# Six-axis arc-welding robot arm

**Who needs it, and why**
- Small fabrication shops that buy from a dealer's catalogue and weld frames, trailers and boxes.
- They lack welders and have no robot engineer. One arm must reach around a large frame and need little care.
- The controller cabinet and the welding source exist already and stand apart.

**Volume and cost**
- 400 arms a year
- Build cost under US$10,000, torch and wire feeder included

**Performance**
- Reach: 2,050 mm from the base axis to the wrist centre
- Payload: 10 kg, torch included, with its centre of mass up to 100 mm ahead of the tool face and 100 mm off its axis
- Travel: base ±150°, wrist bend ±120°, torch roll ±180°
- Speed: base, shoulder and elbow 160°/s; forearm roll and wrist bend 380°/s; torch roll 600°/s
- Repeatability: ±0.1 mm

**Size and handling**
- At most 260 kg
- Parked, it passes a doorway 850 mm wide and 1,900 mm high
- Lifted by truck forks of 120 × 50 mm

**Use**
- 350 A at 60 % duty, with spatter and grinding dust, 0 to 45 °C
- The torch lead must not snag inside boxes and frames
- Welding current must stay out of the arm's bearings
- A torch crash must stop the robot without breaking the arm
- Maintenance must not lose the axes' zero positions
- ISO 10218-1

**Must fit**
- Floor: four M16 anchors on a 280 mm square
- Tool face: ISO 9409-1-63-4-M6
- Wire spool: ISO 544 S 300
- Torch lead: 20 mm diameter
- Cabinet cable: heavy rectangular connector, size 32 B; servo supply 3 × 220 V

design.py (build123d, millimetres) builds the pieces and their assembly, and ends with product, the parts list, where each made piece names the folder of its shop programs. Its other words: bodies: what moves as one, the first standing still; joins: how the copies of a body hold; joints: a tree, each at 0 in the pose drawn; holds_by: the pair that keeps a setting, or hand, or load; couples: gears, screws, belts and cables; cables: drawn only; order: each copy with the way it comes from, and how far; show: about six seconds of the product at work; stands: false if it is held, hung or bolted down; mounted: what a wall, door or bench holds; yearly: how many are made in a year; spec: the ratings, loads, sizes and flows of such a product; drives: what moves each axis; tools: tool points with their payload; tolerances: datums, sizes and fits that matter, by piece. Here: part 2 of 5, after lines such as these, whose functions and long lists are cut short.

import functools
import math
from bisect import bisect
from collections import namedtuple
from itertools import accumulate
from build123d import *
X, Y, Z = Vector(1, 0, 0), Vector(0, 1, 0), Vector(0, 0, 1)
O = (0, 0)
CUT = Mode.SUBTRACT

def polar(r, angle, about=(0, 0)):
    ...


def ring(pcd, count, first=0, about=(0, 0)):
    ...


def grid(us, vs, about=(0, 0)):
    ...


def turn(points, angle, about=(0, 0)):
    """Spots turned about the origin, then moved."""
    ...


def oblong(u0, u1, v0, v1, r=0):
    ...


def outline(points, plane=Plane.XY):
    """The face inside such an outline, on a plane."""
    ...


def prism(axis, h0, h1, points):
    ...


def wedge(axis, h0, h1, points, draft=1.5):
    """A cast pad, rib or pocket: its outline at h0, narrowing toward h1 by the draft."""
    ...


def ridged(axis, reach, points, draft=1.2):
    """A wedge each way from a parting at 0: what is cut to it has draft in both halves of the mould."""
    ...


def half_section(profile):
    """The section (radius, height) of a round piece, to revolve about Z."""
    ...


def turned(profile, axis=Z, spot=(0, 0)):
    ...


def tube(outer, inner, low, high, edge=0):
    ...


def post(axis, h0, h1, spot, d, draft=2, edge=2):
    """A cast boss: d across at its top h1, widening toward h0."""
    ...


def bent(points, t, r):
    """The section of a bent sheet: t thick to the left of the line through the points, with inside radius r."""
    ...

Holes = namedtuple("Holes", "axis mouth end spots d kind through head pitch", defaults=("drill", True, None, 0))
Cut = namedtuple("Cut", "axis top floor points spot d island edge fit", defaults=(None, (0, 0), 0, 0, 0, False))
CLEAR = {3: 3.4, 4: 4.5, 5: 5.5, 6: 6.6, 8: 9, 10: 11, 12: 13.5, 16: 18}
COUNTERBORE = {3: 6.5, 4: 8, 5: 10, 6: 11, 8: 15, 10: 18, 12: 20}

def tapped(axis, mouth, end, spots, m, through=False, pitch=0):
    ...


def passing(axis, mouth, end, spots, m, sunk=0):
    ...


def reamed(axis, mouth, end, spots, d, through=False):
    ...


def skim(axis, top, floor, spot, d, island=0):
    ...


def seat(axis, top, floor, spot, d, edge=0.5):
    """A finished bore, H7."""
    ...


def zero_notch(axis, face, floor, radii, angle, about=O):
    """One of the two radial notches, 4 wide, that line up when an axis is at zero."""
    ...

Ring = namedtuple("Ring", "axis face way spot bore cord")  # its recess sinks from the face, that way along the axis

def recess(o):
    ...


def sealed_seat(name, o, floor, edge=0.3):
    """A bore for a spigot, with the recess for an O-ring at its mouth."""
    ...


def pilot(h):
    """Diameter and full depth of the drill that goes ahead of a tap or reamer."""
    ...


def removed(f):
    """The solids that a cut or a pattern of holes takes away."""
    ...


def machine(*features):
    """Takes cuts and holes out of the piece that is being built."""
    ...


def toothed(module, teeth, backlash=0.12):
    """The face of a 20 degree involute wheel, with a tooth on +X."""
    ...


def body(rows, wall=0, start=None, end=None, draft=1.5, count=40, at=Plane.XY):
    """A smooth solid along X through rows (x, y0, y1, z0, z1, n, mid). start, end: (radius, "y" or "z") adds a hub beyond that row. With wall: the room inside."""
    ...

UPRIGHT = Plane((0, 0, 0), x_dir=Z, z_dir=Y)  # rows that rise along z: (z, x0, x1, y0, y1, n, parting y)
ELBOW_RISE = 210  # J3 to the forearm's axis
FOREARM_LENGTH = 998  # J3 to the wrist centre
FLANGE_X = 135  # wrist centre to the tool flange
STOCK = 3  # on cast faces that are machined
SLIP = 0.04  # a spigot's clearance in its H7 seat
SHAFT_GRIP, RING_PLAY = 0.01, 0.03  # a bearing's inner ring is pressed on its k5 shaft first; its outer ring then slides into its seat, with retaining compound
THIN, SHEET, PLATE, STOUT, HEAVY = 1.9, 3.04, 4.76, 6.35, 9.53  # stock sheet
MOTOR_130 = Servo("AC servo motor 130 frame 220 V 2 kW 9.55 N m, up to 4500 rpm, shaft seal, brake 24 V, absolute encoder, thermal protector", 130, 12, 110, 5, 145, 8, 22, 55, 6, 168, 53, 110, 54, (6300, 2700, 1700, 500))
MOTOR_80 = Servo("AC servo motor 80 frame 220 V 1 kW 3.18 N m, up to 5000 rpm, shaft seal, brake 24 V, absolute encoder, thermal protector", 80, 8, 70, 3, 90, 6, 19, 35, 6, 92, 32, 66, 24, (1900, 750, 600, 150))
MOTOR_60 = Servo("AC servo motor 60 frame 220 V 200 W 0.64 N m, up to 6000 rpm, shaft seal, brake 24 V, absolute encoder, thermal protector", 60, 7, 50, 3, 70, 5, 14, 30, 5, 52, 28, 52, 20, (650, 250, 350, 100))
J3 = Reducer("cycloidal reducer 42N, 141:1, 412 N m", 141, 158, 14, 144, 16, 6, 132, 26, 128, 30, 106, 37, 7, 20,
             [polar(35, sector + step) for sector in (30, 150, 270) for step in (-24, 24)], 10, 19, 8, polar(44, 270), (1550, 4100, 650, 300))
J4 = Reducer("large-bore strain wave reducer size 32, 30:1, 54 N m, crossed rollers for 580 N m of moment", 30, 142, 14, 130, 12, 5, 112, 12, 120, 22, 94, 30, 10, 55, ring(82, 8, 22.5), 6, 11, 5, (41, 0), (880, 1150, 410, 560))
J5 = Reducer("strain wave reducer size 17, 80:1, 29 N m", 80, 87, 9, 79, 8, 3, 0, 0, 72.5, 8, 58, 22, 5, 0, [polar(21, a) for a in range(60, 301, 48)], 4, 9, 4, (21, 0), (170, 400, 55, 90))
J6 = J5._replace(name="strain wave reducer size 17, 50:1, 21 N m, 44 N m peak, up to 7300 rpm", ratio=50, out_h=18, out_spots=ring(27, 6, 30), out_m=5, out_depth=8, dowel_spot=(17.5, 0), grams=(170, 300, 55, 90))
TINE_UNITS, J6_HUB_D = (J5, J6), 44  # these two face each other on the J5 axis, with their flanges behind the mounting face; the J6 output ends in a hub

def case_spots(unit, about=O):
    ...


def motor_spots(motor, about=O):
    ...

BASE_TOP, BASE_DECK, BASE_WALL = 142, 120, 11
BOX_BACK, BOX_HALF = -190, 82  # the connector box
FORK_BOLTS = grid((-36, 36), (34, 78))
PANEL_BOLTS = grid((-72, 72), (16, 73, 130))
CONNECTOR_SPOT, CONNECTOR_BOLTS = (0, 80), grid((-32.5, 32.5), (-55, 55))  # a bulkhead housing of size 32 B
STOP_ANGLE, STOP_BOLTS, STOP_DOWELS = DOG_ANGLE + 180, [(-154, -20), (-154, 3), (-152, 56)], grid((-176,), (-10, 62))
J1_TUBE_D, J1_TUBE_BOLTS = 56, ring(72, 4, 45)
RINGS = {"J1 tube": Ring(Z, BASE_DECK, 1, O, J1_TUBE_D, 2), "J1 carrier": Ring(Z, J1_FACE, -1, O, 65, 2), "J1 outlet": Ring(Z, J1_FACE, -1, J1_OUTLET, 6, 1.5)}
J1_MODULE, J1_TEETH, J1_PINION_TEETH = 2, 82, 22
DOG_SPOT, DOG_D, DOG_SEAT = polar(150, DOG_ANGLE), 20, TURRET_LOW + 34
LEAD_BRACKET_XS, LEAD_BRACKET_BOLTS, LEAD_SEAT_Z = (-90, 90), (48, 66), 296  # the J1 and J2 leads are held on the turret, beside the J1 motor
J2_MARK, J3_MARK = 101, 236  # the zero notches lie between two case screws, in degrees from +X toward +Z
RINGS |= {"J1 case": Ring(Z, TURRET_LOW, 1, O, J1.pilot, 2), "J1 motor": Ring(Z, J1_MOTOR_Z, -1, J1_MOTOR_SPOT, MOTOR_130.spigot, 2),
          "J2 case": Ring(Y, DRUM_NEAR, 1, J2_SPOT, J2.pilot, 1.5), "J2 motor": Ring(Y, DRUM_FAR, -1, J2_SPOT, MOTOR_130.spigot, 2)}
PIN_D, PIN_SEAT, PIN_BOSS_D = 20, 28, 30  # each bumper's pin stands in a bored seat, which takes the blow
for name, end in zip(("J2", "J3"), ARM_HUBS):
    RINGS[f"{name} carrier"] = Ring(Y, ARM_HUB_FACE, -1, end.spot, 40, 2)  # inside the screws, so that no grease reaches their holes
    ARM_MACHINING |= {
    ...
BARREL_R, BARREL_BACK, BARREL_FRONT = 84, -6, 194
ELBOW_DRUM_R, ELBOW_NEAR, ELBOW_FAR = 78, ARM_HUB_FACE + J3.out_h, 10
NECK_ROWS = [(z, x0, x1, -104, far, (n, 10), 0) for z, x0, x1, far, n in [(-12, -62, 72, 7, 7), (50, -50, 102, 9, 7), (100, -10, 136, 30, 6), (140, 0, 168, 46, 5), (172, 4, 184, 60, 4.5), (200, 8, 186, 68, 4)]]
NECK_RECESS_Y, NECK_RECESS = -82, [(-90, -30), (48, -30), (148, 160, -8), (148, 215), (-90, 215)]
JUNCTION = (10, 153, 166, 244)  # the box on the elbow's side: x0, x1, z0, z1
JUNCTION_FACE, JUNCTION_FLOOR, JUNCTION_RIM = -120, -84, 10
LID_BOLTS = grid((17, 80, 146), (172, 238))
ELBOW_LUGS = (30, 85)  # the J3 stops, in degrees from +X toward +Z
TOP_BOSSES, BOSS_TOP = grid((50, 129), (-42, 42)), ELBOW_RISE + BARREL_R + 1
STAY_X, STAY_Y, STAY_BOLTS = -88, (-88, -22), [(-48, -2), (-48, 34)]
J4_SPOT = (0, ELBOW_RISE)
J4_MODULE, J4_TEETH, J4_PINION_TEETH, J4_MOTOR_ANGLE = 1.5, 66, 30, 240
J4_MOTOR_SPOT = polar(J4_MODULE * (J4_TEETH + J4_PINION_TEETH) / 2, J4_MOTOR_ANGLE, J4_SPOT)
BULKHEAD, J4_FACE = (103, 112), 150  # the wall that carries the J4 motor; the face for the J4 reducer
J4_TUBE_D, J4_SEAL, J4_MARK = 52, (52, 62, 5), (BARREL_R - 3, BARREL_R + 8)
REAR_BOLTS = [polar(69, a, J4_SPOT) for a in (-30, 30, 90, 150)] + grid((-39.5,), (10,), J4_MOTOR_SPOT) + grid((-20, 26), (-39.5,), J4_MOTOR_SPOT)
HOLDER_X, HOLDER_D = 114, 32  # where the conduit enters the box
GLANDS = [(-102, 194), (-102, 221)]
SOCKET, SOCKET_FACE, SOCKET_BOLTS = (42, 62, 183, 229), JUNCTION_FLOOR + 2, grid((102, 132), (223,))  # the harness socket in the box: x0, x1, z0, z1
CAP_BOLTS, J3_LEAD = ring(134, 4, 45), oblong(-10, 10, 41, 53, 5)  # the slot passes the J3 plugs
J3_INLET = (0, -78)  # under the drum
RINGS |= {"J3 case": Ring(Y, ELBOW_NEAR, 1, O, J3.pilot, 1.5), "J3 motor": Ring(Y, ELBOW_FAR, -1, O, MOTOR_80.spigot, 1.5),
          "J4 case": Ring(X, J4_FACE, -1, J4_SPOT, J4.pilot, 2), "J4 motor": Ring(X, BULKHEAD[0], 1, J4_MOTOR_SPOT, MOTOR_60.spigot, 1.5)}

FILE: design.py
ELBOW_MACHINING = {
    "J3 case face": skim(Y, ELBOW_NEAR - STOCK - 1, ELBOW_NEAR, O, 2 * ELBOW_DRUM_R + 4, 116),
    **sealed_seat("J3 case", RINGS["J3 case"], ELBOW_NEAR + J3.pilot_h + 2),
    "J3 motor face": skim(Y, ELBOW_FAR + 14, ELBOW_FAR, O, 2 * ELBOW_DRUM_R, 40),
    **sealed_seat("J3 motor", RINGS["J3 motor"], ELBOW_FAR - 4),
    "lid face": Cut(Y, JUNCTION_FACE - STOCK - 1, JUNCTION_FACE, oblong(JUNCTION[0] - 25, JUNCTION[1] + 25, JUNCTION[2] - 25, JUNCTION[3] + 25)),
    "holder notch": Cut(Y, JUNCTION_FACE, JUNCTION_FACE + HOLDER_D + 0.2, oblong(HOLDER_X - HOLDER_D / 2 - 0.1, HOLDER_X + HOLDER_D / 2 + 0.1, JUNCTION[2] - 9, JUNCTION[2] + JUNCTION_RIM + 9, 5)),
    "socket pad": Cut(Y, JUNCTION_FLOOR - 1, SOCKET_FACE, oblong(80, 140, 193, 231, 5)),
    "front": skim(X, BARREL_FRONT + 2 * STOCK, BARREL_FRONT, J4_SPOT, 2 * BARREL_R + 12, 140),
    "J4 case face": Cut(X, BARREL_FRONT, J4_FACE, None, J4_SPOT, 158, 0, 0.5),
    **sealed_seat("J4 case", RINGS["J4 case"], J4_FACE - J4.pilot_h - 2),
    "back": Cut(X, BARREL_BACK - 12, BARREL_BACK, oblong(-104, 104, 96, ELBOW_RISE + 104)),
    "J4 motor face": Cut(X, BULKHEAD[0] - STOCK - 1, BULKHEAD[0], turn(oblong(-32.5, 32.5, -32.5, 32.5, 10), 0, J4_MOTOR_SPOT)),
    **sealed_seat("J4 motor", RINGS["J4 motor"], BULKHEAD[1] + 1, 0),
    "J4 seal seat": seat(X, BULKHEAD[0] - STOCK, BULKHEAD[0] + J4_SEAL[2], J4_SPOT, J4_SEAL[1], 0),
    "boss tops": Cut(Z, BOSS_TOP + 5, BOSS_TOP, oblong(0, 180, -90, 90)),
    "stay face": Cut(X, STAY_X - STOCK - 3, STAY_X, oblong(STAY_Y[0] - 20, 20, -40, 72)),
    "lead slot": Cut(Y, ELBOW_FAR, -6, J3_LEAD),
    "J3 zero notch": zero_notch(Y, ELBOW_NEAR, ELBOW_NEAR + 3, (ELBOW_DRUM_R - 3, ELBOW_DRUM_R + 8), J3_MARK),
    "J4 zero notch": zero_notch(X, BARREL_FRONT, BARREL_FRONT - 4, J4_MARK, 0, J4_SPOT),
    **{f"gland seat {k + 1}": skim(X, JUNCTION[0] - 4, JUNCTION[0] + 1, spot, 24) for k, spot in enumerate(GLANDS)},
    "J3 case threads": tapped(Y, ELBOW_NEAR, ELBOW_NEAR + 13, case_spots(J3), J3.m),
    "J3 motor threads": tapped(Y, ELBOW_FAR, -5, motor_spots(MOTOR_80), 6, True),
    "cap threads": tapped(Y, ELBOW_FAR, ELBOW_FAR - 10, CAP_BOLTS, 4),
    "J3 inlet thread": tapped(Z, -ELBOW_DRUM_R - 1.5, -60, [J3_INLET], 10, True),
    "lid threads": tapped(Y, JUNCTION_FACE, JUNCTION_FACE + 8, LID_BOLTS, 3),
    "socket threads": tapped(Y, SOCKET_FACE, SOCKET_FACE + 7, SOCKET_BOLTS, 3),
    "J4 case threads": tapped(X, J4_FACE, J4_FACE - 11, case_spots(J4, J4_SPOT), J4.m),
    "J4 motor threads": tapped(X, BULKHEAD[0], BULKHEAD[0] + 11, motor_spots(MOTOR_60, J4_MOTOR_SPOT), 5),
    "rear threads": tapped(X, BARREL_BACK, BARREL_BACK + 10, REAR_BOLTS, 4),
    "stay threads": tapped(X, STAY_X, STAY_X + 17, STAY_BOLTS, 8),
    "gland threads": tapped(X, JUNCTION[0] + 1, JUNCTION[0] + JUNCTION_RIM + 1, GLANDS, 16, True, 1.5),
    "feeder threads": tapped(Z, BOSS_TOP, BOSS_TOP - 10, TOP_BOSSES, 6),
}


@functools.cache
def elbow_skin():
    y, z = J4_MOTOR_SPOT
    x0, x1, z0, z1 = JUNCTION
    with BuildPart() as skin:
        add(body(NECK_ROWS, count=12, at=UPRIGHT))
        add(wedge(Y, -110, NECK_RECESS_Y, NECK_RECESS, 4), mode=CUT)
        add(ridged(Y, 110, oblong(-100, 250, -50, NECK_ROWS[-1][0] - 1)), mode=Mode.INTERSECT)
        with BuildPart():
            add(turned([(0, BARREL_BACK - 8), (BARREL_R - 10, BARREL_BACK - 8), (BARREL_R, 14, -40), (BARREL_R, BARREL_FRONT + 8), (0, BARREL_FRONT + 8)], X, J4_SPOT))
            add([prism(Z, ELBOW_RISE + 50, BOSS_TOP + 6, [(x - 11, -53, -10), (x + 11, -53, -10), (x + 13, 0), (x + 11, 53, -10), (x - 11, 53, -10), (x - 13, 0)]) for x, _ in TOP_BOSSES[::2]])
            add(prism(X, BARREL_BACK - 8, 40, [(y - 45, z - 45, -14), (0, z - 47), (y + 46, z - 45), (y + 70, ELBOW_RISE - 30), (y - 45, ELBOW_RISE - 30)]) & ridged(Y, 110, oblong(-50, 35, 0, 300)))
            add(ridged(Y, 110, oblong(BARREL_BACK - 4.5, BARREL_FRONT + 4.5, 0, BOSS_TOP + 3.5)), mode=Mode.INTERSECT)
        add(turned([(0, ELBOW_FAR + STOCK), (ELBOW_DRUM_R - 2, ELBOW_FAR + STOCK), (ELBOW_DRUM_R + 3, 0), (ELBOW_DRUM_R + 0.5, ELBOW_NEAR - STOCK), (0, ELBOW_NEAR - STOCK)], Y))
        add(wedge(Y, -30, JUNCTION_FACE - STOCK, oblong(x0 - 2, x1 + 2, z0 - 2, z1 + 2, 9), 1.2))
        with BuildPart():
            add([wedge(Y, 0, -126, turn([(68, -root), (115, -18, -4), (115, 18, -4), (68, 13)], angle), 1.2) for angle, root in zip(ELBOW_LUGS, (21, 13))])
            add(turned([(0, ELBOW_NEAR - 1), (ELBOW_DRUM_R + 3, ELBOW_NEAR - 1), (ELBOW_DRUM_R + 4, -130), (0, -130)], Y), mode=CUT)
        add(wedge(Y, 0, STAY_Y[0], oblong(STAY_X - STOCK - 2, -40, -16, 50, 5)))
    return skin.part


@functools.cache
def elbow_rooms():
    """The J3 grease chamber, and the one room that runs through barrel, neck and junction box; with their core prints."""
    x0, x1, z0, z1 = JUNCTION
    j3 = J3.pilot / 2 - STOCK
    chamber = turned([(0, ELBOW_NEAR - 30), (j3 - 1, ELBOW_NEAR - 30), (j3, ELBOW_NEAR - STOCK), (j3 - 1, -60, -6), (27, -54, -5), (26, ELBOW_FAR + 28), (0, ELBOW_FAR + 28)], Y)
    with BuildPart() as room:
        add(prism(Y, -44, -5, [(-44, 26, -10), (70, 26, -10), (108, 92, -10), (96, 128), (14, 128), (8, 90, -20)]))
        add(turned(tube(2 * ELBOW_DRUM_R - 16, 0, -44, -5, -5), Y))
        add(prism(Y, -70, -40, [(6, 86, -6), (96, 86, -6), (96, 128), (14, 128)]))
        add(turned(tube(70, 0, -80, 0), Y), mode=CUT)
        add(prism(Y, -20, 14, oblong(38, 72, 102, 152, 8)))  # the J3 leads pass the J4 motor
        add(turned([(0, BARREL_BACK - 35), (62, BARREL_BACK - 35), (62, 12), (74, 26), (74, BULKHEAD[0] - STOCK, -5), (28, BULKHEAD[0] - STOCK), (28, BULKHEAD[1]), (53, BULKHEAD[1]), (53, J4_FACE + STOCK),
                    (76, J4_FACE + STOCK), (76, BARREL_FRONT + 35), (0, BARREL_FRONT + 35)], X, J4_SPOT))
        add([post(Z, ELBOW_RISE + BARREL_R, ELBOW_RISE + 60, spot, 16) for spot in TOP_BOSSES if spot[0] < BULKHEAD[0]], mode=CUT)
        add(prism(X, BARREL_BACK - 35, BULKHEAD[0] - STOCK, turn(oblong(-34, 34, -34, 34, 8), 0, J4_MOTOR_SPOT)))
        add(turned([(0, BULKHEAD[0] - 5), (22, BULKHEAD[0] - 5), (22, BULKHEAD[1]), (28, BULKHEAD[1]), (28, 136, -3), (0, 136)], X, J4_MOTOR_SPOT))
        add(prism(Y, JUNCTION_FACE - 25, JUNCTION_FLOOR, oblong(x0 + JUNCTION_RIM + 1, x1 - JUNCTION_RIM - 1, z0 + JUNCTION_RIM + 1, z1 - JUNCTION_RIM - 1, 5)))
        add(prism(Y, JUNCTION_FLOOR - 2, -50, oblong(x0 + 18, BULKHEAD[0] - 9, z0 + 16, z1 - 14, 8)))
    return [chamber, room.part]


def make_elbow():
    with BuildPart() as elbow:
        add(elbow_skin())
        add(elbow_rooms(), mode=CUT)
        machine(*ELBOW_MACHINING.values())
    return elbow.part


# ---------------------------------------------------------------- forearm and its covers

ROOT_X, ROOT_T, ROOT_PILOT = BARREL_FRONT + 1 - FOREARM_LENGTH, 14, 100
ROOT_PCD, ROOT_SLOTS = 144, [18 + 36 * k for k in range(10)]
ROOT_BOLTS = [polar(ROOT_PCD / 2, a) for a in ROOT_SLOTS]
ROOT_DOWEL = (60, 0)
FORK_HALF, TINE_INNER, TINE_FLOOR, TINE_SEAM, TINE_HUB_R = 101, 54, 62, 80, 57
FORK_CROTCH, COVER_BACK, COVER_WALL = -250, -394, 4
FOREARM_ROWS = [(x, -half, half, low, high, n, 0) for x, half, low, high, n in [
    (ROOT_X - 2 * STOCK, 84, -84, 84, 2), (-773, 80, -80, 80, 2), (-748, 72, -72, 72, 2), (-723, 62, -62, 62, 2), (-678, 56, -56, 56, 2), (-608, 54, -54, 54, 2), (-538, 56, -57, 56, 2),
    (-468, 62, -64, 61, 2), (-440, 68, -76, 63, (2.2, 2)), (-412, 82, -81, 72, (3.2, 2.2)), (-385, 96, -80, 83, (5, 2.6)), (-356, 100, -66, 84, (6, 3)), (-323, FORK_HALF, -39, 83, (6, 4)),
    (-290, FORK_HALF, -24, 82, (6, 5)), (-235, FORK_HALF, -19, 79, 6), (-150, FORK_HALF, -18, 73, 6), (-95, FORK_HALF, -21, 68, 6), (-64, FORK_HALF, -29, 65, 6), (-40, FORK_HALF, -46, 62, 6),
    (-20, FORK_HALF, -55, 60, 6), (0, FORK_HALF, -TINE_HUB_R, TINE_HUB_R + 1, 6)]]
FOREARM_ENDS = dict(end=(TINE_HUB_R, "y"), count=64, draft=1.2)
FOREARM_ROOM = [(x, -half, half, low, high, n, 0) for x, half, low, high, n in [
    (ROOT_X - 45, 46, -46, 46, 2), (-760, 47, -47, 47, 2), (-678, 49, -49, 49, 2), (-608, 48, -48, 48, 2), (-538, 50, -51, 50, 2), (-468, 55, -58, 55, 2), (-440, 60, -69, 56, (2.2, 2)),
    (-412, 66, -74, 64, (3.2, 2.2)), (-398, 63, -74, 70, (4.5, 2.2)), (-385, 54, -73, 74, (6, 2.2)), (-356, 54, -57, 77, (7, 2.4)), (-323, 54, -31, 76, (7, 3)), (-290, 54, -17, 75, (7, 4)), (FORK_CROTCH - 8, 54, -13, 74, (7, 4))]]
CABLE_MOUTH = oblong(-32, 32, -64, 18, 28)
TINE_POCKET = [(-385, -51, -8), (-345, -41, -20), (-326, -8, -20), (-194, -7, -300), (-75, -9, -20), (-44, -22, -10), (-22, -44.5, -40), (44.5, -44.5, -40), (44.5, 44.5, -40), (-41, 47, -30), (-176, 60, -30), (-317, 68, -30), (-385, 66, -8)]
TINE_BOLTS = [(-317, 73), (-176, 65.5), (-41, 52.5), (49.3, -4), (-64, -20.5), (-194, -12), (-320, -22)]
PULLEY_TEETH, BELT_PITCH, WRIST_MOTOR_Z = 16, 5, 42  # HTD 5M
BELTS = {-1: 670, 1: 775}  # pitch lengths: J5 in the right tine (-Y), J6 in the left
WRIST_MOTORS = {s: (-math.sqrt(((length - PULLEY_TEETH * BELT_PITCH) / 2) ** 2 - WRIST_MOTOR_Z ** 2), WRIST_MOTOR_Z) for s, length in BELTS.items()}
PLATE_BOLTS = grid((-29, 29), (-13, 13))
WRIST_BEARING = (55, 72, 9)  # 6811
J5_ZERO = polar(49.5, 20)  # with the left cover off, a 4 mm pin passes through tine and wrist when J5 is at zero
ROOT_SLOT = Cut(Z, BARREL_R + 2, ROOT_PCD / 2 - 5, oblong(ROOT_X + ROOT_T, -722, -7, 7, 3))  # one of ten screw pockets
FOREARM_MACHINING = {
    "root face": skim(X, ROOT_X - 2 * STOCK, ROOT_X, O, 2 * BARREL_R + 12, 80),
    "root seat": seat(X, ROOT_X, ROOT_X + 6, O, ROOT_PILOT, 1),
    "root holes": passing(X, ROOT_X, ROOT_X + ROOT_T, ROOT_BOLTS, 5),
    "root dowel": reamed(X, ROOT_X, ROOT_X + 9, [ROOT_DOWEL], 6),
    "J4 zero notch": zero_notch(X, ROOT_X, ROOT_X + 4, J4_MARK, 0),
    "J5 zero hole": reamed(Y, TINE_SEAM, TINE_INNER, [J5_ZERO], 4, True),
}
for name, s in (("right", -1), ("left", 1)):
    FOREARM_MACHINING |= {
        f"{name} seam": Cut(Y, s * (TINE_SEAM + 20), s * TINE_SEAM, oblong(COVER_BACK, 80, -100, 104)),
        f"{name} belt pocket": Cut(Y, s * TINE_SEAM, s * TINE_FLOOR, TINE_POCKET),
        f"{name} reducer seat": seat(Y, s * TINE_FLOOR, s * (TINE_INNER - 2), O, J5.nose),
        f"{name} reducer threads": tapped(Y, s * TINE_FLOOR, s * TINE_INNER, case_spots(J5), J5.m, True),
        f"{name} motor window": Cut(Y, s * TINE_FLOOR, s * 48, turn(oblong(-23.5, 23.5, -21.5, 21.5, 5), 0, WRIST_MOTORS[s])),
        f"{name} plate threads": tapped(Y, s * TINE_FLOOR, s * (TINE_FLOOR - 19), turn(PLATE_BOLTS, 0, WRIST_MOTORS[s]), 4),
        f"{name} cover threads": tapped(Y, s * TINE_SEAM, s * (TINE_SEAM - 8), TINE_BOLTS, 3)}


@functools.cache
def forearm_skin():
    return body(FOREARM_ROWS, **FOREARM_ENDS)


def parted(points, reach=110):
    """Sand that opens upward and downward from the parting at z = 0."""
    return ridged(Z, reach, points, -1.2)


@functools.cache
def forearm_solid():
    with BuildPart() as forearm:
        add(forearm_skin())
        add(parted(oblong(ROOT_X - 30, ROOT_X - 4.5, -100, 100)), mode=CUT)
        add(parted(oblong(FORK_CROTCH, 120, -TINE_INNER, TINE_INNER, 14)), mode=CUT)
        add([parted(oblong(COVER_BACK + 4, 120, *sorted((s * (TINE_SEAM + 4), s * 140)))) for s in (-1, 1)], mode=CUT)
        add(wedge(Z, 52, 61, oblong(-735, -672, -13, 13, 6), 4))  # flats for a level, a name plate and a gauge
        add(wedge(Z, 79, 87, oblong(-345, -290, -18, 18, 6), 4))
        add(wedge(Z, 50, 60, oblong(-6, 18, 60, 74, 3), 4))
    return forearm.part


@functools.cache
def forearm_room():
    with BuildPart() as room:
        add(body(FOREARM_ROOM, count=30, draft=1))
        add(prism(X, -372, FORK_CROTCH + 40, CABLE_MOUTH))
    return room.part


def make_forearm():
    with BuildPart() as forearm:
        add(forearm_solid())
        add(forearm_room(), mode=CUT)
        add([Rot(angle - 90, 0, 0) * removed(ROOT_SLOT)[0] for angle in ROOT_SLOTS], mode=CUT)
        machine(*FOREARM_MACHINING.values())
    return forearm.part


def cover_machining(s):
    return {"seam": Cut(Y, s * (TINE_SEAM - 3), s * TINE_SEAM, oblong(COVER_BACK - 30, 90, -100, 110)),
            "nose notch": Cut(Y, s * FORK_HALF, s * (TINE_SEAM + 4), turn(oblong(-3.3, 16, -3.3, 3.3, 3.25), 0, TINE_BOLTS[3])),
            "screw holes": passing(Y, s * FORK_HALF, s * TINE_SEAM, TINE_BOLTS, 3, FORK_HALF - TINE_SEAM - 4)}


@functools.cache
def cover_solid(s):
    """What the forearm's skin has beyond the seam on one side, with stock on its rim."""
    return forearm_skin() & wedge(Y, s * (TINE_SEAM - 2), s * 110, oblong(COVER_BACK + 1, 80, -100, 104), 2)


@functools.cache
def cover_room(s):
    """The hollow over the belt."""
    return body(FOREARM_ROWS[7:], COVER_WALL, **FOREARM_ENDS) & wedge(Y, s * (TINE_SEAM - 2), s * 110, TINE_POCKET, 2)


def tine_cover(s):
    with BuildPart() as cover:
        add(cover_solid(s))
        add(cover_room(s), mode=CUT)
        machine(*cover_machining(s).values())
    return cover.part


def make_right_tine_cover():
    return tine_cover(-1)


def make_left_tine_cover():
    return tine_cover(1)


# ---------------------------------------------------------------- wrist body

WRIST_HALF, WRIST_HUB_R, WRIST_FACE = 51, 45, 86
WRIST_ROWS = [(x, -half, half, -high, high, n, 0) for x, half, high, n in [(0, 55, WRIST_HUB_R, 9), (25, 55, 48, 6), (50, 53, 50, 3), (70, 51, 51, 2.1), (WRIST_FACE + 2 * STOCK, 51, 51, 2)]]
WRIST_GAP, WRIST_GAP_END = 20.5, 16.5  # the slot for the torch cable
# The mitre gears run behind the J6 reducer, at up to 117 rpm, in a sealed room full of grease
GEAR_ROOM, GEAR_ROOM_D, SIDE_FLOOR, SIDE_RELIEF = 25, 70, 27.5, 25.7  # where the bores for them end
REAR_SEAL, FRONT_SEAL, FLANGE_BEARING = (45, 52, 4), (65, 80, 8), (60, 76, 8)
FLANGE_BEARING_X, J6_HOUSING_BOLTS = WRIST_FACE - 6, ring(92, 8)
WRIST_PORTS, WRIST_PORT_Y = grid((68,), (-16, 16)), 46
J5_FACE = J5.out_h - TINE_FLOOR
BEARING_FLOOR = WRIST_HALF - WRIST_BEARING[2] - 0.5  # the J5 reducer alone sets the wrist between the tines
HOUSING_FACE = WRIST_FACE + 0.2  # the J6 housing stands clear of the wrist body, so that its screws clamp the bearing's outer ring
RINGS["J6 housing"] = Ring(X, HOUSING_FACE, -1, O, FLANGE_BEARING[1], 1.5)
WRIST_MACHINING = {
    **{f"{name} cheek": skim(Y, s * (WRIST_HALF + 6), s * WRIST_HALF, (20, 0), 170) for name, s in (("right", -1), ("left", 1))},
    "J5 output seat": seat(Y, -WRIST_HALF, J5_FACE, O, J5.out),
    "bearing seat": seat(Y, WRIST_HALF, BEARING_FLOOR, O, WRIST_BEARING[1] + RING_PLAY),
    "side gear room": skim(Y, BEARING_FLOOR, SIDE_FLOOR, O, GEAR_ROOM_D - 0.5),
    "side gear relief": skim(Y, SIDE_FLOOR, SIDE_RELIEF, O, GEAR_ROOM_D - 0.5, 52),
    **{f"port seat {k + 1}": skim(Y, WRIST_HALF, WRIST_PORT_Y, spot, 12) for k, spot in enumerate(WRIST_PORTS)},
    "face": skim(X, WRIST_FACE + STOCK + 1, WRIST_FACE, O, 116, 56),
    **sealed_seat("flange bearing", RINGS["J6 housing"], FLANGE_BEARING_X),
    "front gear room": skim(X, FLANGE_BEARING_X, GEAR_ROOM, O, GEAR_ROOM_D),
    "seal seat": seat(X, GEAR_ROOM, GEAR_ROOM - REAR_SEAL[2] - 0.5, O, REAR_SEAL[1], 0.3),
    "spindle hole": skim(X, GEAR_ROOM - REAR_SEAL[2] - 0.5, WRIST_GAP_END - 3, O, REAR_SEAL[0] + 1),
    "J5 output holes": passing(Y, SIDE_FLOOR, J5_FACE, J5.out_spots, J5.out_m, SIDE_FLOOR - J5_FACE - 9),  # the driver reaches them through holes in the left cheek, which are then plugged
    "J5 dowel": reamed(Y, J5_FACE, J5_FACE + 5, [J5.dowel_spot], J5.dowel),
    "J5 zero hole": reamed(Y, WRIST_HALF, WRIST_HALF - 6, [J5_ZERO], 4),
    "port threads": tapped(Y, WRIST_PORT_Y, 25, WRIST_PORTS, 6, True),
    "J6 housing threads": tapped(X, WRIST_FACE, WRIST_FACE - 10, J6_HOUSING_BOLTS, 4),
}


@functools.cache
def wrist_solid():
    with BuildPart() as wrist:
        add(body(WRIST_ROWS, start=(WRIST_HUB_R, "y"), count=22, draft=2))
        add(ridged(Z, 60, oblong(-80, WRIST_FACE + STOCK + 0.5, -80, 80)), mode=Mode.INTERSECT)
        add(parted(oblong(-80, WRIST_GAP_END, -WRIST_GAP, WRIST_GAP, 5), 60), mode=CUT)
    return wrist.part


def wrist_room():
    return turned([(0, -5), (19, -5), (19, GEAR_ROOM + STOCK), (32, GEAR_ROOM + STOCK), (32, WRIST_FACE + 35), (0, WRIST_FACE + 35)], X)


def make_wrist_body():
    with BuildPart() as wrist:
        add(wrist_solid())
        add(wrist_room(), mode=CUT)
        machine(*WRIST_MACHINING.values())
    return wrist.part


# ---------------------------------------------------------------- gears, shafts and other turned pieces

def round_piece(profile, *features):
    """A turned piece about Z, with its holes and milled cuts."""
    with BuildPart() as piece:
        revolve(half_section(profile), Axis.Z)
        machine(*features)
    return piece.part


def keyway(motor):
    """DIN 6885: its width, and how far its roof lies from the axis."""
    return motor.key + 0.02, motor.shaft / 2 + {3: 1.4, 5: 2.3, 6: 2.8}[motor.key]


# A spur wheel: module, teeth, the heights between which they run, its blank, its holes, and the motor whose key it takes.
Wheel = namedtuple("Wheel", "module teeth low high profile holes motor")
J1_WHEEL_BOLTS, J4_WHEEL_BOLTS = ring(90, 6), ring(76, 6)
J1_WHEEL = Wheel(J1_MODULE, J1_TEETH, 0, 15, tube(J1_MODULE * (J1_TEETH + 2), 75, 0, 15, 0.5), [passing(Z, 0, 15, J1_WHEEL_BOLTS, 5, 5.5)], None)
J4_WHEEL = Wheel(J4_MODULE, J4_TEETH, 0, 12, tube(J4_MODULE * (J4_TEETH + 2), 64, 0, 12, 0.5), [passing(Z, 0, 12, J4_WHEEL_BOLTS, 4, 4.4)], None)


def pinion(module, teeth, motor, hub_d, hub_l, face, m):
    tip, bore = module * (teeth + 2) / 2, motor.shaft / 2 + 0.01
    profile = [(bore, 0, 0.5), (hub_d / 2, 0, 0.5), (hub_d / 2, hub_l, -1), (tip, hub_l, 0.5), (tip, hub_l + face, 0.5), (bore, hub_l + face, 0.5)]
    return Wheel(module, teeth, hub_l, hub_l + face, profile, [tapped(X, hub_d / 2, keyway(motor)[1], [(0, m + 0.5)], m, True)], motor)


J1_PINION = pinion(J1_MODULE, J1_PINION_TEETH, MOTOR_130, 38, 24, 18, 5)
J4_PINION = pinion(J4_MODULE, J4_PINION_TEETH, MOTOR_60, 28, 9, 14, 4)


def spur(wheel):
    with BuildPart() as gear:
        revolve(half_section(wheel.profile), Axis.Z)
        with BuildSketch(Plane.XY.offset(wheel.low)):
            Circle(wheel.module * wheel.teeth)
            add(toothed(wheel.module, wheel.teeth), mode=CUT)
        extrude(amount=wheel.high - wheel.low, mode=CUT)
        if wheel.motor:
            width, roof = keyway(wheel.motor)
            add(prism(Z, 0, wheel.high, oblong(0, roof, -width / 2, width / 2)), mode=CUT)
        machine(*wheel.holes)
    return gear.part


def make_j1_wheel():
    return spur(J1_WHEEL)


def make_j1_pinion():
    return spur(J1_PINION)


def make_j4_wheel():
    return spur(J4_WHEEL)


def make_j4_pinion():
    return spur(J4_PINION)


J1_TUBE_L, J1_TUBE_FLANGE, J1_TUBE_BORE = 198, 4, 50.8
J1_TUBE = [(J1_TUBE_BORE / 2, -J1_TUBE_FLANGE, 1), (41, -J1_TUBE_FLANGE, 0.5), (41, 0), (J1_TUBE_D / 2 - SLIP / 2, 0), (J1_TUBE_D / 2 - SLIP / 2, J1_TUBE_L, 1), (J1_TUBE_BORE / 2, J1_TUBE_L, 0.7)]
J1_TUBE_HOLES = passing(Z, -J1_TUBE_FLANGE, 0, J1_TUBE_BOLTS, 4)


def make_j1_guard_tube():
    return round_piece(J1_TUBE, J1_TUBE_HOLES)


J4_TUBE_L, J4_TUBE_FLANGE, J4_TUBE_BORE, J4_TUBE_BOLTS = 119, 3, 44.45, ring(61, 3, 90)
J4_TUBE = [(J4_TUBE_BORE / 2, -J4_TUBE_L, 1), (J4_TUBE_D / 2 - SLIP / 2, -J4_TUBE_L, 1), (J4_TUBE_D / 2 - SLIP / 2, 0), (34, 0), (34, J4_TUBE_FLANGE, 0.5), (J4_TUBE_BORE / 2, J4_TUBE_FLANGE, 1)]
J4_TUBE_HOLES = passing(Z, J4_TUBE_FLANGE, 0, J4_TUBE_BOLTS, 3)


def make_j4_guard_tube():
    return round_piece(J4_TUBE, J4_TUBE_HOLES)


ADAPTER_D, ADAPTER_T, ADAPTER_SPIGOT = 156, BARREL_FRONT + 1 - J4_FACE - J4.out_h, 4  # between the J4 reducer and the forearm
RINGS |= {"J4 output": Ring(Z, 0, 1, O, 60, 2), "J4 tube": Ring(Z, ADAPTER_T + ADAPTER_SPIGOT, -1, O, J4_TUBE_D, 1.5)}


def adapter_step(name):
    """From the adapter's bore out through an O-ring's recess."""
    cut = recess(RINGS[name])
    return [(J4_TUBE_D / 2, cut.floor, 0.3), (cut.d / 2, cut.floor), (cut.d / 2, cut.top)]


ADAPTER = [*adapter_step("J4 output"), (J4.out / 2, 0), (J4.out / 2, -4, 0.5), (ADAPTER_D / 2, -4, 0.5), (ADAPTER_D / 2, ADAPTER_T, 0.5), (ROOT_PILOT / 2 - 0.05, ADAPTER_T),
           (ROOT_PILOT / 2 - 0.05, ADAPTER_T + ADAPTER_SPIGOT, 1), *adapter_step("J4 tube")[::-1]]
ADAPTER_HOLES = [passing(Z, ADAPTER_T + ADAPTER_SPIGOT, 0, J4.out_spots, J4.out_m, 9), tapped(Z, ADAPTER_T, -4, ROOT_BOLTS, 5, True), tapped(Z, ADAPTER_T + ADAPTER_SPIGOT, ADAPTER_T - 4, J4_TUBE_BOLTS, 3),
                 reamed(Z, ADAPTER_T, ADAPTER_T - 9, [ROOT_DOWEL], 6), reamed(Z, 0, 6, [J4.dowel_spot], J4.dowel)]


def make_forearm_adapter():
    return round_piece(ADAPTER, *ADAPTER_HOLES)


DOG_L, DOG_THREAD, RELIEF = 87, 16, 3  # its seat takes the blow; the M10 tip only keeps it in
DOG = [(0, -DOG_THREAD), (5, -DOG_THREAD, 1), (5, 0), (DOG_D / 2 - SLIP / 2, 0, 1), (DOG_D / 2 - SLIP / 2, DOG_L, 1), (0, DOG_L)]
DOG_RELIEF = skim(Z, -RELIEF, 0, O, 12, 7.8)
DOG_FLATS = [Cut(X, s * 11, s * 8.5, oblong(-18, 18, DOG_L - 10, DOG_L + 10)) for s in (1, -1)]  # for a 17 spanner


def make_stop_dog():
    """Hardened: it bears the drive's peak torque, and in a run-on at full speed it bends and is replaced."""
    return round_piece(DOG, DOG_RELIEF, *DOG_FLATS)


BUMPER_D, BUMPER_L, BUMPER_HEAD = 28, 24, 2
BUMPER_HEAD_D = 22  # under the sleeve's diameter, so that the lug meets the urethane first
BUMPER_BORE = 19.4  # the sleeve is stretched over its pin
BUMPER_PIN = [(4.5, -PIN_SEAT, 0.5), (PIN_D / 2 - SLIP / 2, -PIN_SEAT, 1), (PIN_D / 2 - SLIP / 2, BUMPER_L - BUMPER_HEAD), (BUMPER_HEAD_D / 2, BUMPER_L - BUMPER_HEAD), (BUMPER_HEAD_D / 2, BUMPER_L, 1),
              (COUNTERBORE[8] / 2, BUMPER_L), (COUNTERBORE[8] / 2, BUMPER_L - 8), (4.5, BUMPER_L - 8)]


def make_bumper_pin():
    """Hardened; it carries the urethane sleeve, and its screw only keeps it in. z = 0 is the arm's face."""
    return round_piece(BUMPER_PIN)


J1_MOUTH_R = 4
J1_MOUTH = [(J1_TUBE_D / 2 - 0.06, -5, 0.5), (33, -5, 0.5), (33, J1_MOUTH_R, 0.5), (J1_TUBE_BORE / 2, J1_MOUTH_R, 0.5 - J1_MOUTH_R), (J1_TUBE_BORE / 2, 0), (J1_TUBE_D / 2 - 0.06, 0)]


def make_j1_tube_mouth():
    """The harness slides round this bell mouth, clear of the steel tube's rim, which lies at z = 0."""
    return round_piece(J1_MOUTH)


# The bevel shaft is a cup on the J6 reducer's output: the side mitre gear is screwed through its floor, and the wrist's left bearing sits round it. z runs along J5
SHIM_T, SIDE_SHIM, SIDE_MITRE_BORE = 0.5, (40, 50), 14  # a shim behind each mitre gear sets the mesh
J6_FACE, CUP_FLOOR = TINE_FLOOR - J6.out_h, 4
SIDE_MITRE_BACK, WRIST_BEARING_Y, CUP_R = J6_FACE - CUP_FLOOR - SHIM_T, WRIST_HALF - WRIST_BEARING[2], (WRIST_BEARING[0] + SHAFT_GRIP) / 2
BEVEL_SHAFT = [(4, SIDE_MITRE_BACK - 5), (SIDE_MITRE_BORE / 2 - 0.01, SIDE_MITRE_BACK - 5, 0.5), (SIDE_MITRE_BORE / 2 - 0.01, SIDE_MITRE_BACK + 0.2), (SIDE_SHIM[0] / 2 - 0.05, SIDE_MITRE_BACK + 0.2),
               (SIDE_SHIM[0] / 2 - 0.05, J6_FACE - CUP_FLOOR), (30, J6_FACE - CUP_FLOOR, 0.3), (30, WRIST_BEARING_Y), (CUP_R, WRIST_BEARING_Y), (CUP_R, WRIST_HALF + 1, 0.5),
               (J6_HUB_D / 2, WRIST_HALF + 1, 0.5), (J6_HUB_D / 2, J6_FACE), (4, J6_FACE)]
BEVEL_SHAFT_HOLES = [passing(Z, J6_FACE, SIDE_MITRE_BACK + 0.2, J6.out_spots, J6.out_m), reamed(Z, J6_FACE, SIDE_MITRE_BACK + 0.2, [J6.dowel_spot], J6.dowel, True)]


def make_bevel_shaft():
    return round_piece(BEVEL_SHAFT, *BEVEL_SHAFT_HOLES)


# ---------------------------------------------------------------- J6 spindle, tool flange and torch (z runs along J6, from the wrist centre)

J6_BORE, J6_SEAM, J6_MARK = 40, 112, 202.5  # the zero notches lie on the right side
HUB_X = FLANGE_BEARING_X + FLANGE_BEARING[2]  # where the tool flange clamps the bearing's inner ring
J6_HOUSING = [(FLANGE_BEARING[1] / 2, HOUSING_FACE, 0.3), (52, HOUSING_FACE, 0.5), (52, J6_SEAM, 0.5), (FRONT_SEAL[1] / 2, J6_SEAM, 0.5), (FRONT_SEAL[1] / 2, J6_SEAM - FRONT_SEAL[2]),
              (GEAR_ROOM_D / 2, J6_SEAM - FRONT_SEAL[2]), (GEAR_ROOM_D / 2, HUB_X), (FLANGE_BEARING[1] / 2, HUB_X)]
J6_HOUSING_CUTS = {"screw holes": passing(Z, J6_SEAM, HOUSING_FACE, J6_HOUSING_BOLTS, 4, 12), "zero notch": zero_notch(Z, J6_SEAM, J6_SEAM - 5, (50, 60), J6_MARK)}


def make_j6_housing():
    """Clamps the outer ring of the flange bearing, and holds the front seal."""
    return round_piece(J6_HOUSING, *J6_HOUSING_CUTS.values())


# The spindle carries the hollow mitre gear, which is shrunk on, and turns in crossed rollers
SPINDLE_END, SPINDLE_COLLAR, MITRE_START, MITRE_END, MITRE_GRIP = HUB_X + 2, FLANGE_BEARING_X - SHIM_T, 29, 54, 0.03
SEAL_R, MITRE_R, JOURNAL_R = REAR_SEAL[0] / 2 - 0.05, (REAR_SEAL[0] + MITRE_GRIP) / 2, (FLANGE_BEARING[0] + SHAFT_GRIP) / 2
SLEEVE_COLLAR, FLANGE_BOLTS, FLANGE_DOWEL = (44, 2), ring(52, 8, 22.5), (0, 26)
J6_SPINDLE = [(J6_BORE / 2, WRIST_GAP_END + 1, 0.3), (SEAL_R, WRIST_GAP_END + 1, 1), (SEAL_R, MITRE_START), (MITRE_R, MITRE_START + 1), (MITRE_R, MITRE_END), (25, MITRE_END, 0.3), (25, SPINDLE_COLLAR - 6),
              (FRONT_SEAL[0] / 2, SPINDLE_COLLAR - 6, 0.5), (FRONT_SEAL[0] / 2, SPINDLE_COLLAR), (JOURNAL_R, SPINDLE_COLLAR), (JOURNAL_R, SPINDLE_END, 0.5), (SLEEVE_COLLAR[0] / 2 + 0.1, SPINDLE_END),
              (SLEEVE_COLLAR[0] / 2 + 0.1, SPINDLE_END - SLEEVE_COLLAR[1]), (J6_BORE / 2, SPINDLE_END - SLEEVE_COLLAR[1], 0.3)]
J6_SPINDLE_HOLES = [tapped(Z, SPINDLE_END, SPINDLE_END - 9, FLANGE_BOLTS, 4), reamed(Z, SPINDLE_END, SPINDLE_END - 5, [FLANGE_DOWEL], 4)]
MITRE_FLAT = Cut(X, MITRE_R + 1, MITRE_R - 0.5, oblong(-12, 12, MITRE_END - 9, MITRE_END - 2, 3.2))  # for the gear's set screw


def make_j6_spindle():
    return round_piece(J6_SPINDLE, MITRE_FLAT, *J6_SPINDLE_HOLES)


J6_SLEEVE = [(18, WRIST_GAP_END - 2, -1.5), (J6_BORE / 2 - 0.1, WRIST_GAP_END - 2, 0.3), (J6_BORE / 2 - 0.1, SPINDLE_END - SLEEVE_COLLAR[1]), (SLEEVE_COLLAR[0] / 2, SPINDLE_END - SLEEVE_COLLAR[1]),
             (SLEEVE_COLLAR[0] / 2, SPINDLE_END), (18, SPINDLE_END, 0.5)]


def make_wrist_sleeve():
    """Lines the spindle for the torch cable."""
    return round_piece(J6_SLEEVE)


TOOL_BOLTS, TOOL_DOWEL = ring(63, 4, 45), (0, 31.5)  # ISO 9409-1-63-4-M6, with the bore as its 40 H7 pilot
HUB_FLOOR = SPINDLE_END + 0.2  # clear of the spindle, so that the screws clamp the bearing
TOOL_FLANGE = [(J6_BORE / 2, HUB_FLOOR, 0.5), (JOURNAL_R + SLIP / 2, HUB_FLOOR), (JOURNAL_R + SLIP / 2, HUB_X, 0.3), (FRONT_SEAL[0] / 2, HUB_X, 0.7), (FRONT_SEAL[0] / 2, J6_SEAM + 1), (51, J6_SEAM + 1, 0.5),
               (51, FLANGE_X, 0.5), (J6_BORE / 2, FLANGE_X, 0.5)]
TOOL_FLANGE_CUTS = {"spindle screws": passing(Z, FLANGE_X, HUB_FLOOR, FLANGE_BOLTS, 4, 18), "tool threads": tapped(Z, FLANGE_X, FLANGE_X - 11, TOOL_BOLTS, 6), "tool dowel": reamed(Z, FLANGE_X, FLANGE_X - 7, [TOOL_DOWEL], 6),
                    "zero notch": zero_notch(Z, FLANGE_X, J6_SEAM, (49, 60), J6_MARK), "spindle dowel": reamed(Z, HUB_FLOOR, HUB_FLOOR + 5, [FLANGE_DOWEL], 4),
                    "lightening groove": skim(Z, J6_SEAM + 1, FLANGE_X - 8, O, 93, 72)}


def make_tool_flange():
    return round_piece(TOOL_FLANGE, *TOOL_FLANGE_CUTS.values())


DISC_END, DISC_SPIGOT, DISC_SPIGOT_END, MOUNT_BOLTS, MOUNT_DOWEL = 143, 93, 153, ring(76, 4, 22.5), (0, -38)
INSULATOR = [(16, FLANGE_X - 5, 1), (J6_BORE / 2 - SLIP / 2, FLANGE_X - 5, 0.5), (J6_BORE / 2 - SLIP / 2, FLANGE_X), (50, FLANGE_X, 0.4), (50, DISC_END, 0.4), (DISC_SPIGOT / 2 - 0.05, DISC_END),
             (DISC_SPIGOT / 2 - 0.05, DISC_SPIGOT_END, 0.5), (16, DISC_SPIGOT_END, 1)]
INSULATOR_WASHER = (12, 6.4, 0, 1.6)  # ISO 7089, M6: it spreads the screw's load on the laminate

INSULATOR_HOLES = {"flange screws": Holes(Z, DISC_SPIGOT_END, FLANGE_X, TOOL_BOLTS, CLEAR[6], head=(13, 12)), "mount threads": tapped(Z, DISC_SPIGOT_END, DISC_SPIGOT_END - 13, MOUNT_BOLTS, 5),
                   "flange dowel": reamed(Z, FLANGE_X, FLANGE_X + 7, [TOOL_DOWEL], 6), "mount dowel": reamed(Z, DISC_SPIGOT_END, DISC_SPIGOT_END - 6, [MOUNT_DOWEL], 5)}


def make_insulator():
    return round_piece(INSULATOR, *INSULATOR_HOLES.values())


# The neck's nut draws its conductor against the cable socket, face to face, inside the insulating bush; holder, nut and the neck's jacket carry no current
SENSOR_END, HOLDER_FLANGE, HOLDER_END, HOLDER_SPIGOT, HOLDER_BOLTS, HOLDER_DOWEL = 205, 5, 263, 34, ring(55, 6, 30), (27.5, 0)
BUSH_D, BUSH_LEDGE, CABLE_END, CONTACT_D, CONTACT_END, STEM_D, COLLAR = 30.5, 209, 213, 26, 239, 12, (245, 253)
NECK_HOLDER = [(CONTACT_D / 2 + 0.05, SENSOR_END - 5, 0.3), (HOLDER_SPIGOT / 2 - SLIP / 2, SENSOR_END - 5, 0.5), (HOLDER_SPIGOT / 2 - SLIP / 2, SENSOR_END), (31, SENSOR_END, 0.3), (31, SENSOR_END + HOLDER_FLANGE, 0.5),
               (24, SENSOR_END + HOLDER_FLANGE), (23, 238), (20.5, HOLDER_END, 1), (BUSH_D / 2, HOLDER_END), (BUSH_D / 2, BUSH_LEDGE), (CONTACT_D / 2 + 0.05, BUSH_LEDGE)]
NUT_THREAD = tapped(Z, HOLDER_END, COLLAR[1] - 1, [O], 32, True, 1.5)
NECK_KEY = reamed(X, 22.1, BUSH_D / 2 - 1, [(0, COLLAR[0] + 3)], 4, True)  # its pin stands in a slot of the neck's collar
NECK_HOLDER_HOLES = {"screw holes": passing(Z, SENSOR_END, SENSOR_END + HOLDER_FLANGE, HOLDER_BOLTS, 3), "dowel": reamed(Z, SENSOR_END, SENSOR_END + HOLDER_FLANGE, [HOLDER_DOWEL], 3, True)}


def make_neck_holder():
    return round_piece(NECK_HOLDER, NUT_THREAD, NECK_KEY, *NECK_HOLDER_HOLES.values())


FERRULE_L, FERRULE_THREAD = 25, 12
NECK_BUSH = [(11.25, CABLE_END - FERRULE_L - 2, 0.5), (CONTACT_D / 2, CABLE_END - FERRULE_L - 2, 0.5), (CONTACT_D / 2, BUSH_LEDGE), (BUSH_D / 2 - 0.05, BUSH_LEDGE, 0.3), (BUSH_D / 2 - 0.05, COLLAR[0] - 0.5, 0.3),
             (CONTACT_D / 2 + 0.05, COLLAR[0] - 0.5, 0.5), (CONTACT_D / 2 + 0.05, CABLE_END), (11.25, CABLE_END)]


def make_neck_bush():
    return round_piece(NECK_BUSH)


CABLE_THREAD = tapped(Z, CABLE_END, CABLE_END + FERRULE_THREAD + 2, [O], 12, True)  # the ferrule is tightened in it with two spanners before it is drawn back into the bush
CABLE_SOCKET = [(pilot(CABLE_THREAD)[0] / 2, CABLE_END), (CONTACT_D / 2, CABLE_END, 0.3), (CONTACT_D / 2, CONTACT_END, 0.3), (STEM_D / 2, CONTACT_END, 0.7), (STEM_D / 2, CONTACT_END - 10), (pilot(CABLE_THREAD)[0] / 2, CONTACT_END - 10)]
CONTACT_FLATS = [Cut(X, s * 14, s * 11, oblong(-18, 18, CABLE_END + 4, CABLE_END + 15, 5)) for s in (1, -1)]


def make_cable_socket():
    return round_piece(CABLE_SOCKET, CABLE_THREAD, *CONTACT_FLATS)


# ---------------------------------------------------------------- covers, holders and stops

CAP_R, CAP_L, CAP_FLANGE_R, CAP_FLANGE_T, CAP_WALL = 56, 158, 74, 6, 3.5  # over the J3 motor
MOTOR_CAP = [(CAP_R + 2.5 - CAP_WALL, 0), (CAP_FLANGE_R, 0), (CAP_FLANGE_R - 0.2, CAP_FLANGE_T, -1), (CAP_R + 2.7, CAP_FLANGE_T, -3), (CAP_R, CAP_L, -6), (0, CAP_L), (0, CAP_L - CAP_WALL), (CAP_R - CAP_WALL, CAP_L - CAP_WALL, -3)]
MOTOR_CAP_HOLES = passing(Z, CAP_FLANGE_T, 0, CAP_BOLTS, 4)


def make_motor_cap():
    return round_piece(MOTOR_CAP, MOTOR_CAP_HOLES)


LID_T, LID_CHAMFER = 8, 3
LID_OUTLINE = oblong(*JUNCTION, 9)
LID_POCKET = Cut(Z, 0, 4.5, oblong(JUNCTION[0] + 11, JUNCTION[1] - 11, JUNCTION[2] + 10, JUNCTION[3] - 10, 5))
LID_HOLES = passing(Z, LID_T, 0, LID_BOLTS, 3, 3.4)


def make_junction_lid():
    with BuildPart() as lid:
        extrude(outline(LID_OUTLINE), LID_T)
        chamfer(lid.edges().group_by(Axis.Z)[-1], LID_CHAMFER)
        machine(LID_POCKET, LID_HOLES)
    return lid.part


GASKET_T, GASKET_SET = 1, 0.8  # free and squeezed


def make_lid_gasket():
    return blank(LID_OUTLINE, GASKET_T, LID_POCKET, passing(Z, GASKET_T, 0, LID_BOLTS, 3))


# The dog meets a pad on the lug
STOP_OUTLINE, STOP_SOLE, STOP_WALL, STOP_TOP = [(BOX_BACK, -35, -3), (-140, -35, -3), (-140, 10, -20), (-126, 76, -3), (BOX_BACK, 76, -3)], 22, 33, 72
LUG_RADII, LUG_HALF, STOP_PAD, STOP_PAD_SPOT = (139, 176), 8, (22, 36, 5), (151, 48)
STOP_CUTS = {name: Cut(Z, top, floor, turn(points, STOP_ANGLE)) for name, top, floor, points in (
    ("wall top", STOP_TOP, STOP_WALL, oblong(110, 230, LUG_HALF, 110)), ("lug back", STOP_TOP, STOP_WALL, oblong(LUG_RADII[1], 230, -20, 20, 10)), ("lug front", STOP_TOP, STOP_WALL, oblong(100, LUG_RADII[0], -20, 20, 10)),
    ("far side", STOP_TOP, STOP_SOLE, oblong(105, 230, -80, -LUG_HALF)), ("dog's path", STOP_WALL, STOP_SOLE, oblong(110, 172, LUG_HALF, 110, 10)))}
STOP_CUTS["zero notch"] = zero_notch(Z, STOP_TOP, STOP_TOP - 3, (LUG_RADII[0] - 5, LUG_RADII[1] + 5), STOP_ANGLE)
STOP_HOLES, STOP_DOWEL_HOLES = passing(Z, STOP_SOLE, 0, STOP_BOLTS, 10, 11), reamed(Z, 0, 13, STOP_DOWELS, 10)


def make_stop_block():
    with BuildPart() as block:
        extrude(outline(STOP_OUTLINE), STOP_TOP)
        machine(*STOP_CUTS.values(), STOP_HOLES, STOP_DOWEL_HOLES)
    return block.part


SPOOL_SPOT, SHELL_R, SHELL_DEPTH, SHELL_WALL, SHELL_EDGE = (-217, 343), 165, 59, 2, 22  # round an ISO 544 S 300 spool
SHELL_GAP, OUTLET_D, OUTLET_ANGLE = 3, 24, 120  # a notch in each rim takes the wire hose, which goes on through the bracket's lip
SPINDLE_L, SPINDLE_BOLTS, SPINDLE_BOSS = 2 * (SHELL_DEPTH - SHELL_WALL) + SHELL_GAP, ring(34, 3), 9
SHELL = [(0, 0), (SHELL_R - 3, 0, -SHELL_EDGE), (SHELL_R, SHELL_DEPTH), (SHELL_R - SHELL_WALL, SHELL_DEPTH), (SHELL_R - 2.9 - SHELL_WALL, SHELL_WALL, SHELL_WALL - SHELL_EDGE), (0, SHELL_WALL)]
SHELL_HOLES = [Holes(Z, 0, SHELL_WALL, SPINDLE_BOLTS, SPINDLE_BOSS), passing(Z, 0, SHELL_WALL, [O], 10)]
SHELL_OUTLET = Holes(X, SHELL_R + 1, SHELL_R - 6, [(0, SHELL_DEPTH + SHELL_GAP / 2)], OUTLET_D)


def make_spool_shell():
    return round_piece(SHELL, *SHELL_HOLES, SHELL_OUTLET)


# ---------------------------------------------------------------- sheet metal (z = 0 is the face that lies on its support)

def blank(points, t, *cuts):
    with BuildPart() as sheet:
        extrude(outline(points), t)
        machine(*cuts)
    return sheet.part


def window(points, t=HEAVY, axis=Z, start=0):
    return Cut(axis, start, start + t, points)


FORK_X, FORK_REACH, FORK_Z, FORK_WINDOW, FORK_BEND = 91, 220, (8, 104), (46, 186, 56), 12
FORK_MID = sum(FORK_Z) / 2


def make_fork_bracket():
    """Its foot lies on the base's pad at y = 0; z = 0 is half its height."""
    half = (FORK_Z[1] - FORK_Z[0]) / 2
    with BuildPart() as bracket:
        add(prism(Z, -half, half, bent([(10, 0), (FORK_X, 0), (FORK_X, FORK_REACH)], HEAVY, FORK_BEND)))
        add(prism(X, 0, FORK_X, [(0, -half), (FORK_REACH, -half, -20), (FORK_REACH, half, -20), (0, half)]), mode=Mode.INTERSECT)
        machine(window(oblong(FORK_WINDOW[0] + 8, FORK_WINDOW[1] + 4, -FORK_WINDOW[2] / 2, FORK_WINDOW[2] / 2, 8), HEAVY, X, FORK_X - HEAVY), FORK_HOLES)
    return bracket.part


FORK_HOLES = passing(Y, HEAVY, 0, [(x, z - FORK_MID) for x, z in FORK_BOLTS if x > 0], 10)
BOARD_SIZE, BOARD_BOLTS, STANDOFF_L = (42, 88), grid((-16, 16), (-39, 39)), 10
HOLDER_PEGS = [(6, 16.3), (-6, -30.2)]  # for the cell holder
# The harness is gripped just behind the connector and again on the turret, which leaves it half a metre in which to twist
BUSH_X, BUSH_Z, BUSH_HOLE, HARNESS_BOLTS = -128, 64, 58, grid((54,), (44, 84))
PANEL_HOLES = [passing(Z, 0, PLATE, PANEL_BOLTS, 5), tapped(Z, 0, PLATE, turn(CONNECTOR_BOLTS, 0, CONNECTOR_SPOT), 5, True), tapped(Z, 0, PLATE, HARNESS_BOLTS, 4, True)]


def make_connector_panel():
    """z = 0 is its outer face."""
    return blank(oblong(-80, 80, 8, BASE_TOP, 4), PLATE, window(turn(oblong(-36, 36, -43, 43, 4), 0, CONNECTOR_SPOT)), *PANEL_HOLES)


HARNESS_BRACKET_HOLES = [passing(X, BOX_BACK + SHEET, BOX_BACK, HARNESS_BOLTS, 4), Holes(X, BUSH_X, BUSH_X + SHEET, [(0, BUSH_Z)], BUSH_HOLE)]


def make_harness_bracket():
    """Stands on the inside of the connector panel."""
    with BuildPart() as bracket:
        add(prism(Z, BUSH_Z - 36, BUSH_Z + 36, bent([(BOX_BACK, 62), (BOX_BACK, 39), (BUSH_X, 39), (BUSH_X, -36)], SHEET, SHEET)))
        machine(*HARNESS_BRACKET_HOLES)
    return bracket.part


LEAD_BUSH_Y, LEAD_BUSH_Z, LEAD_BUSH_HOLE = 84, 64, 26
LEAD_BRACKET_HOLES = [passing(Z, SHEET, 0, grid((0,), LEAD_BRACKET_BOLTS), 6), Holes(Y, LEAD_BUSH_Y, LEAD_BUSH_Y - SHEET, [(0, LEAD_BUSH_Z)], LEAD_BUSH_HOLE)]


def make_lead_bracket():
    """z = 0 lies on its seat, beside the J1 motor."""
    with BuildPart() as bracket:
        add(prism(X, -18, 18, bent([(LEAD_BRACKET_BOLTS[0] - 8, 0), (LEAD_BUSH_Y, 0), (LEAD_BUSH_Y, LEAD_BUSH_Z + 19)], SHEET, SHEET)))
        machine(*LEAD_BRACKET_HOLES)
    return bracket.part
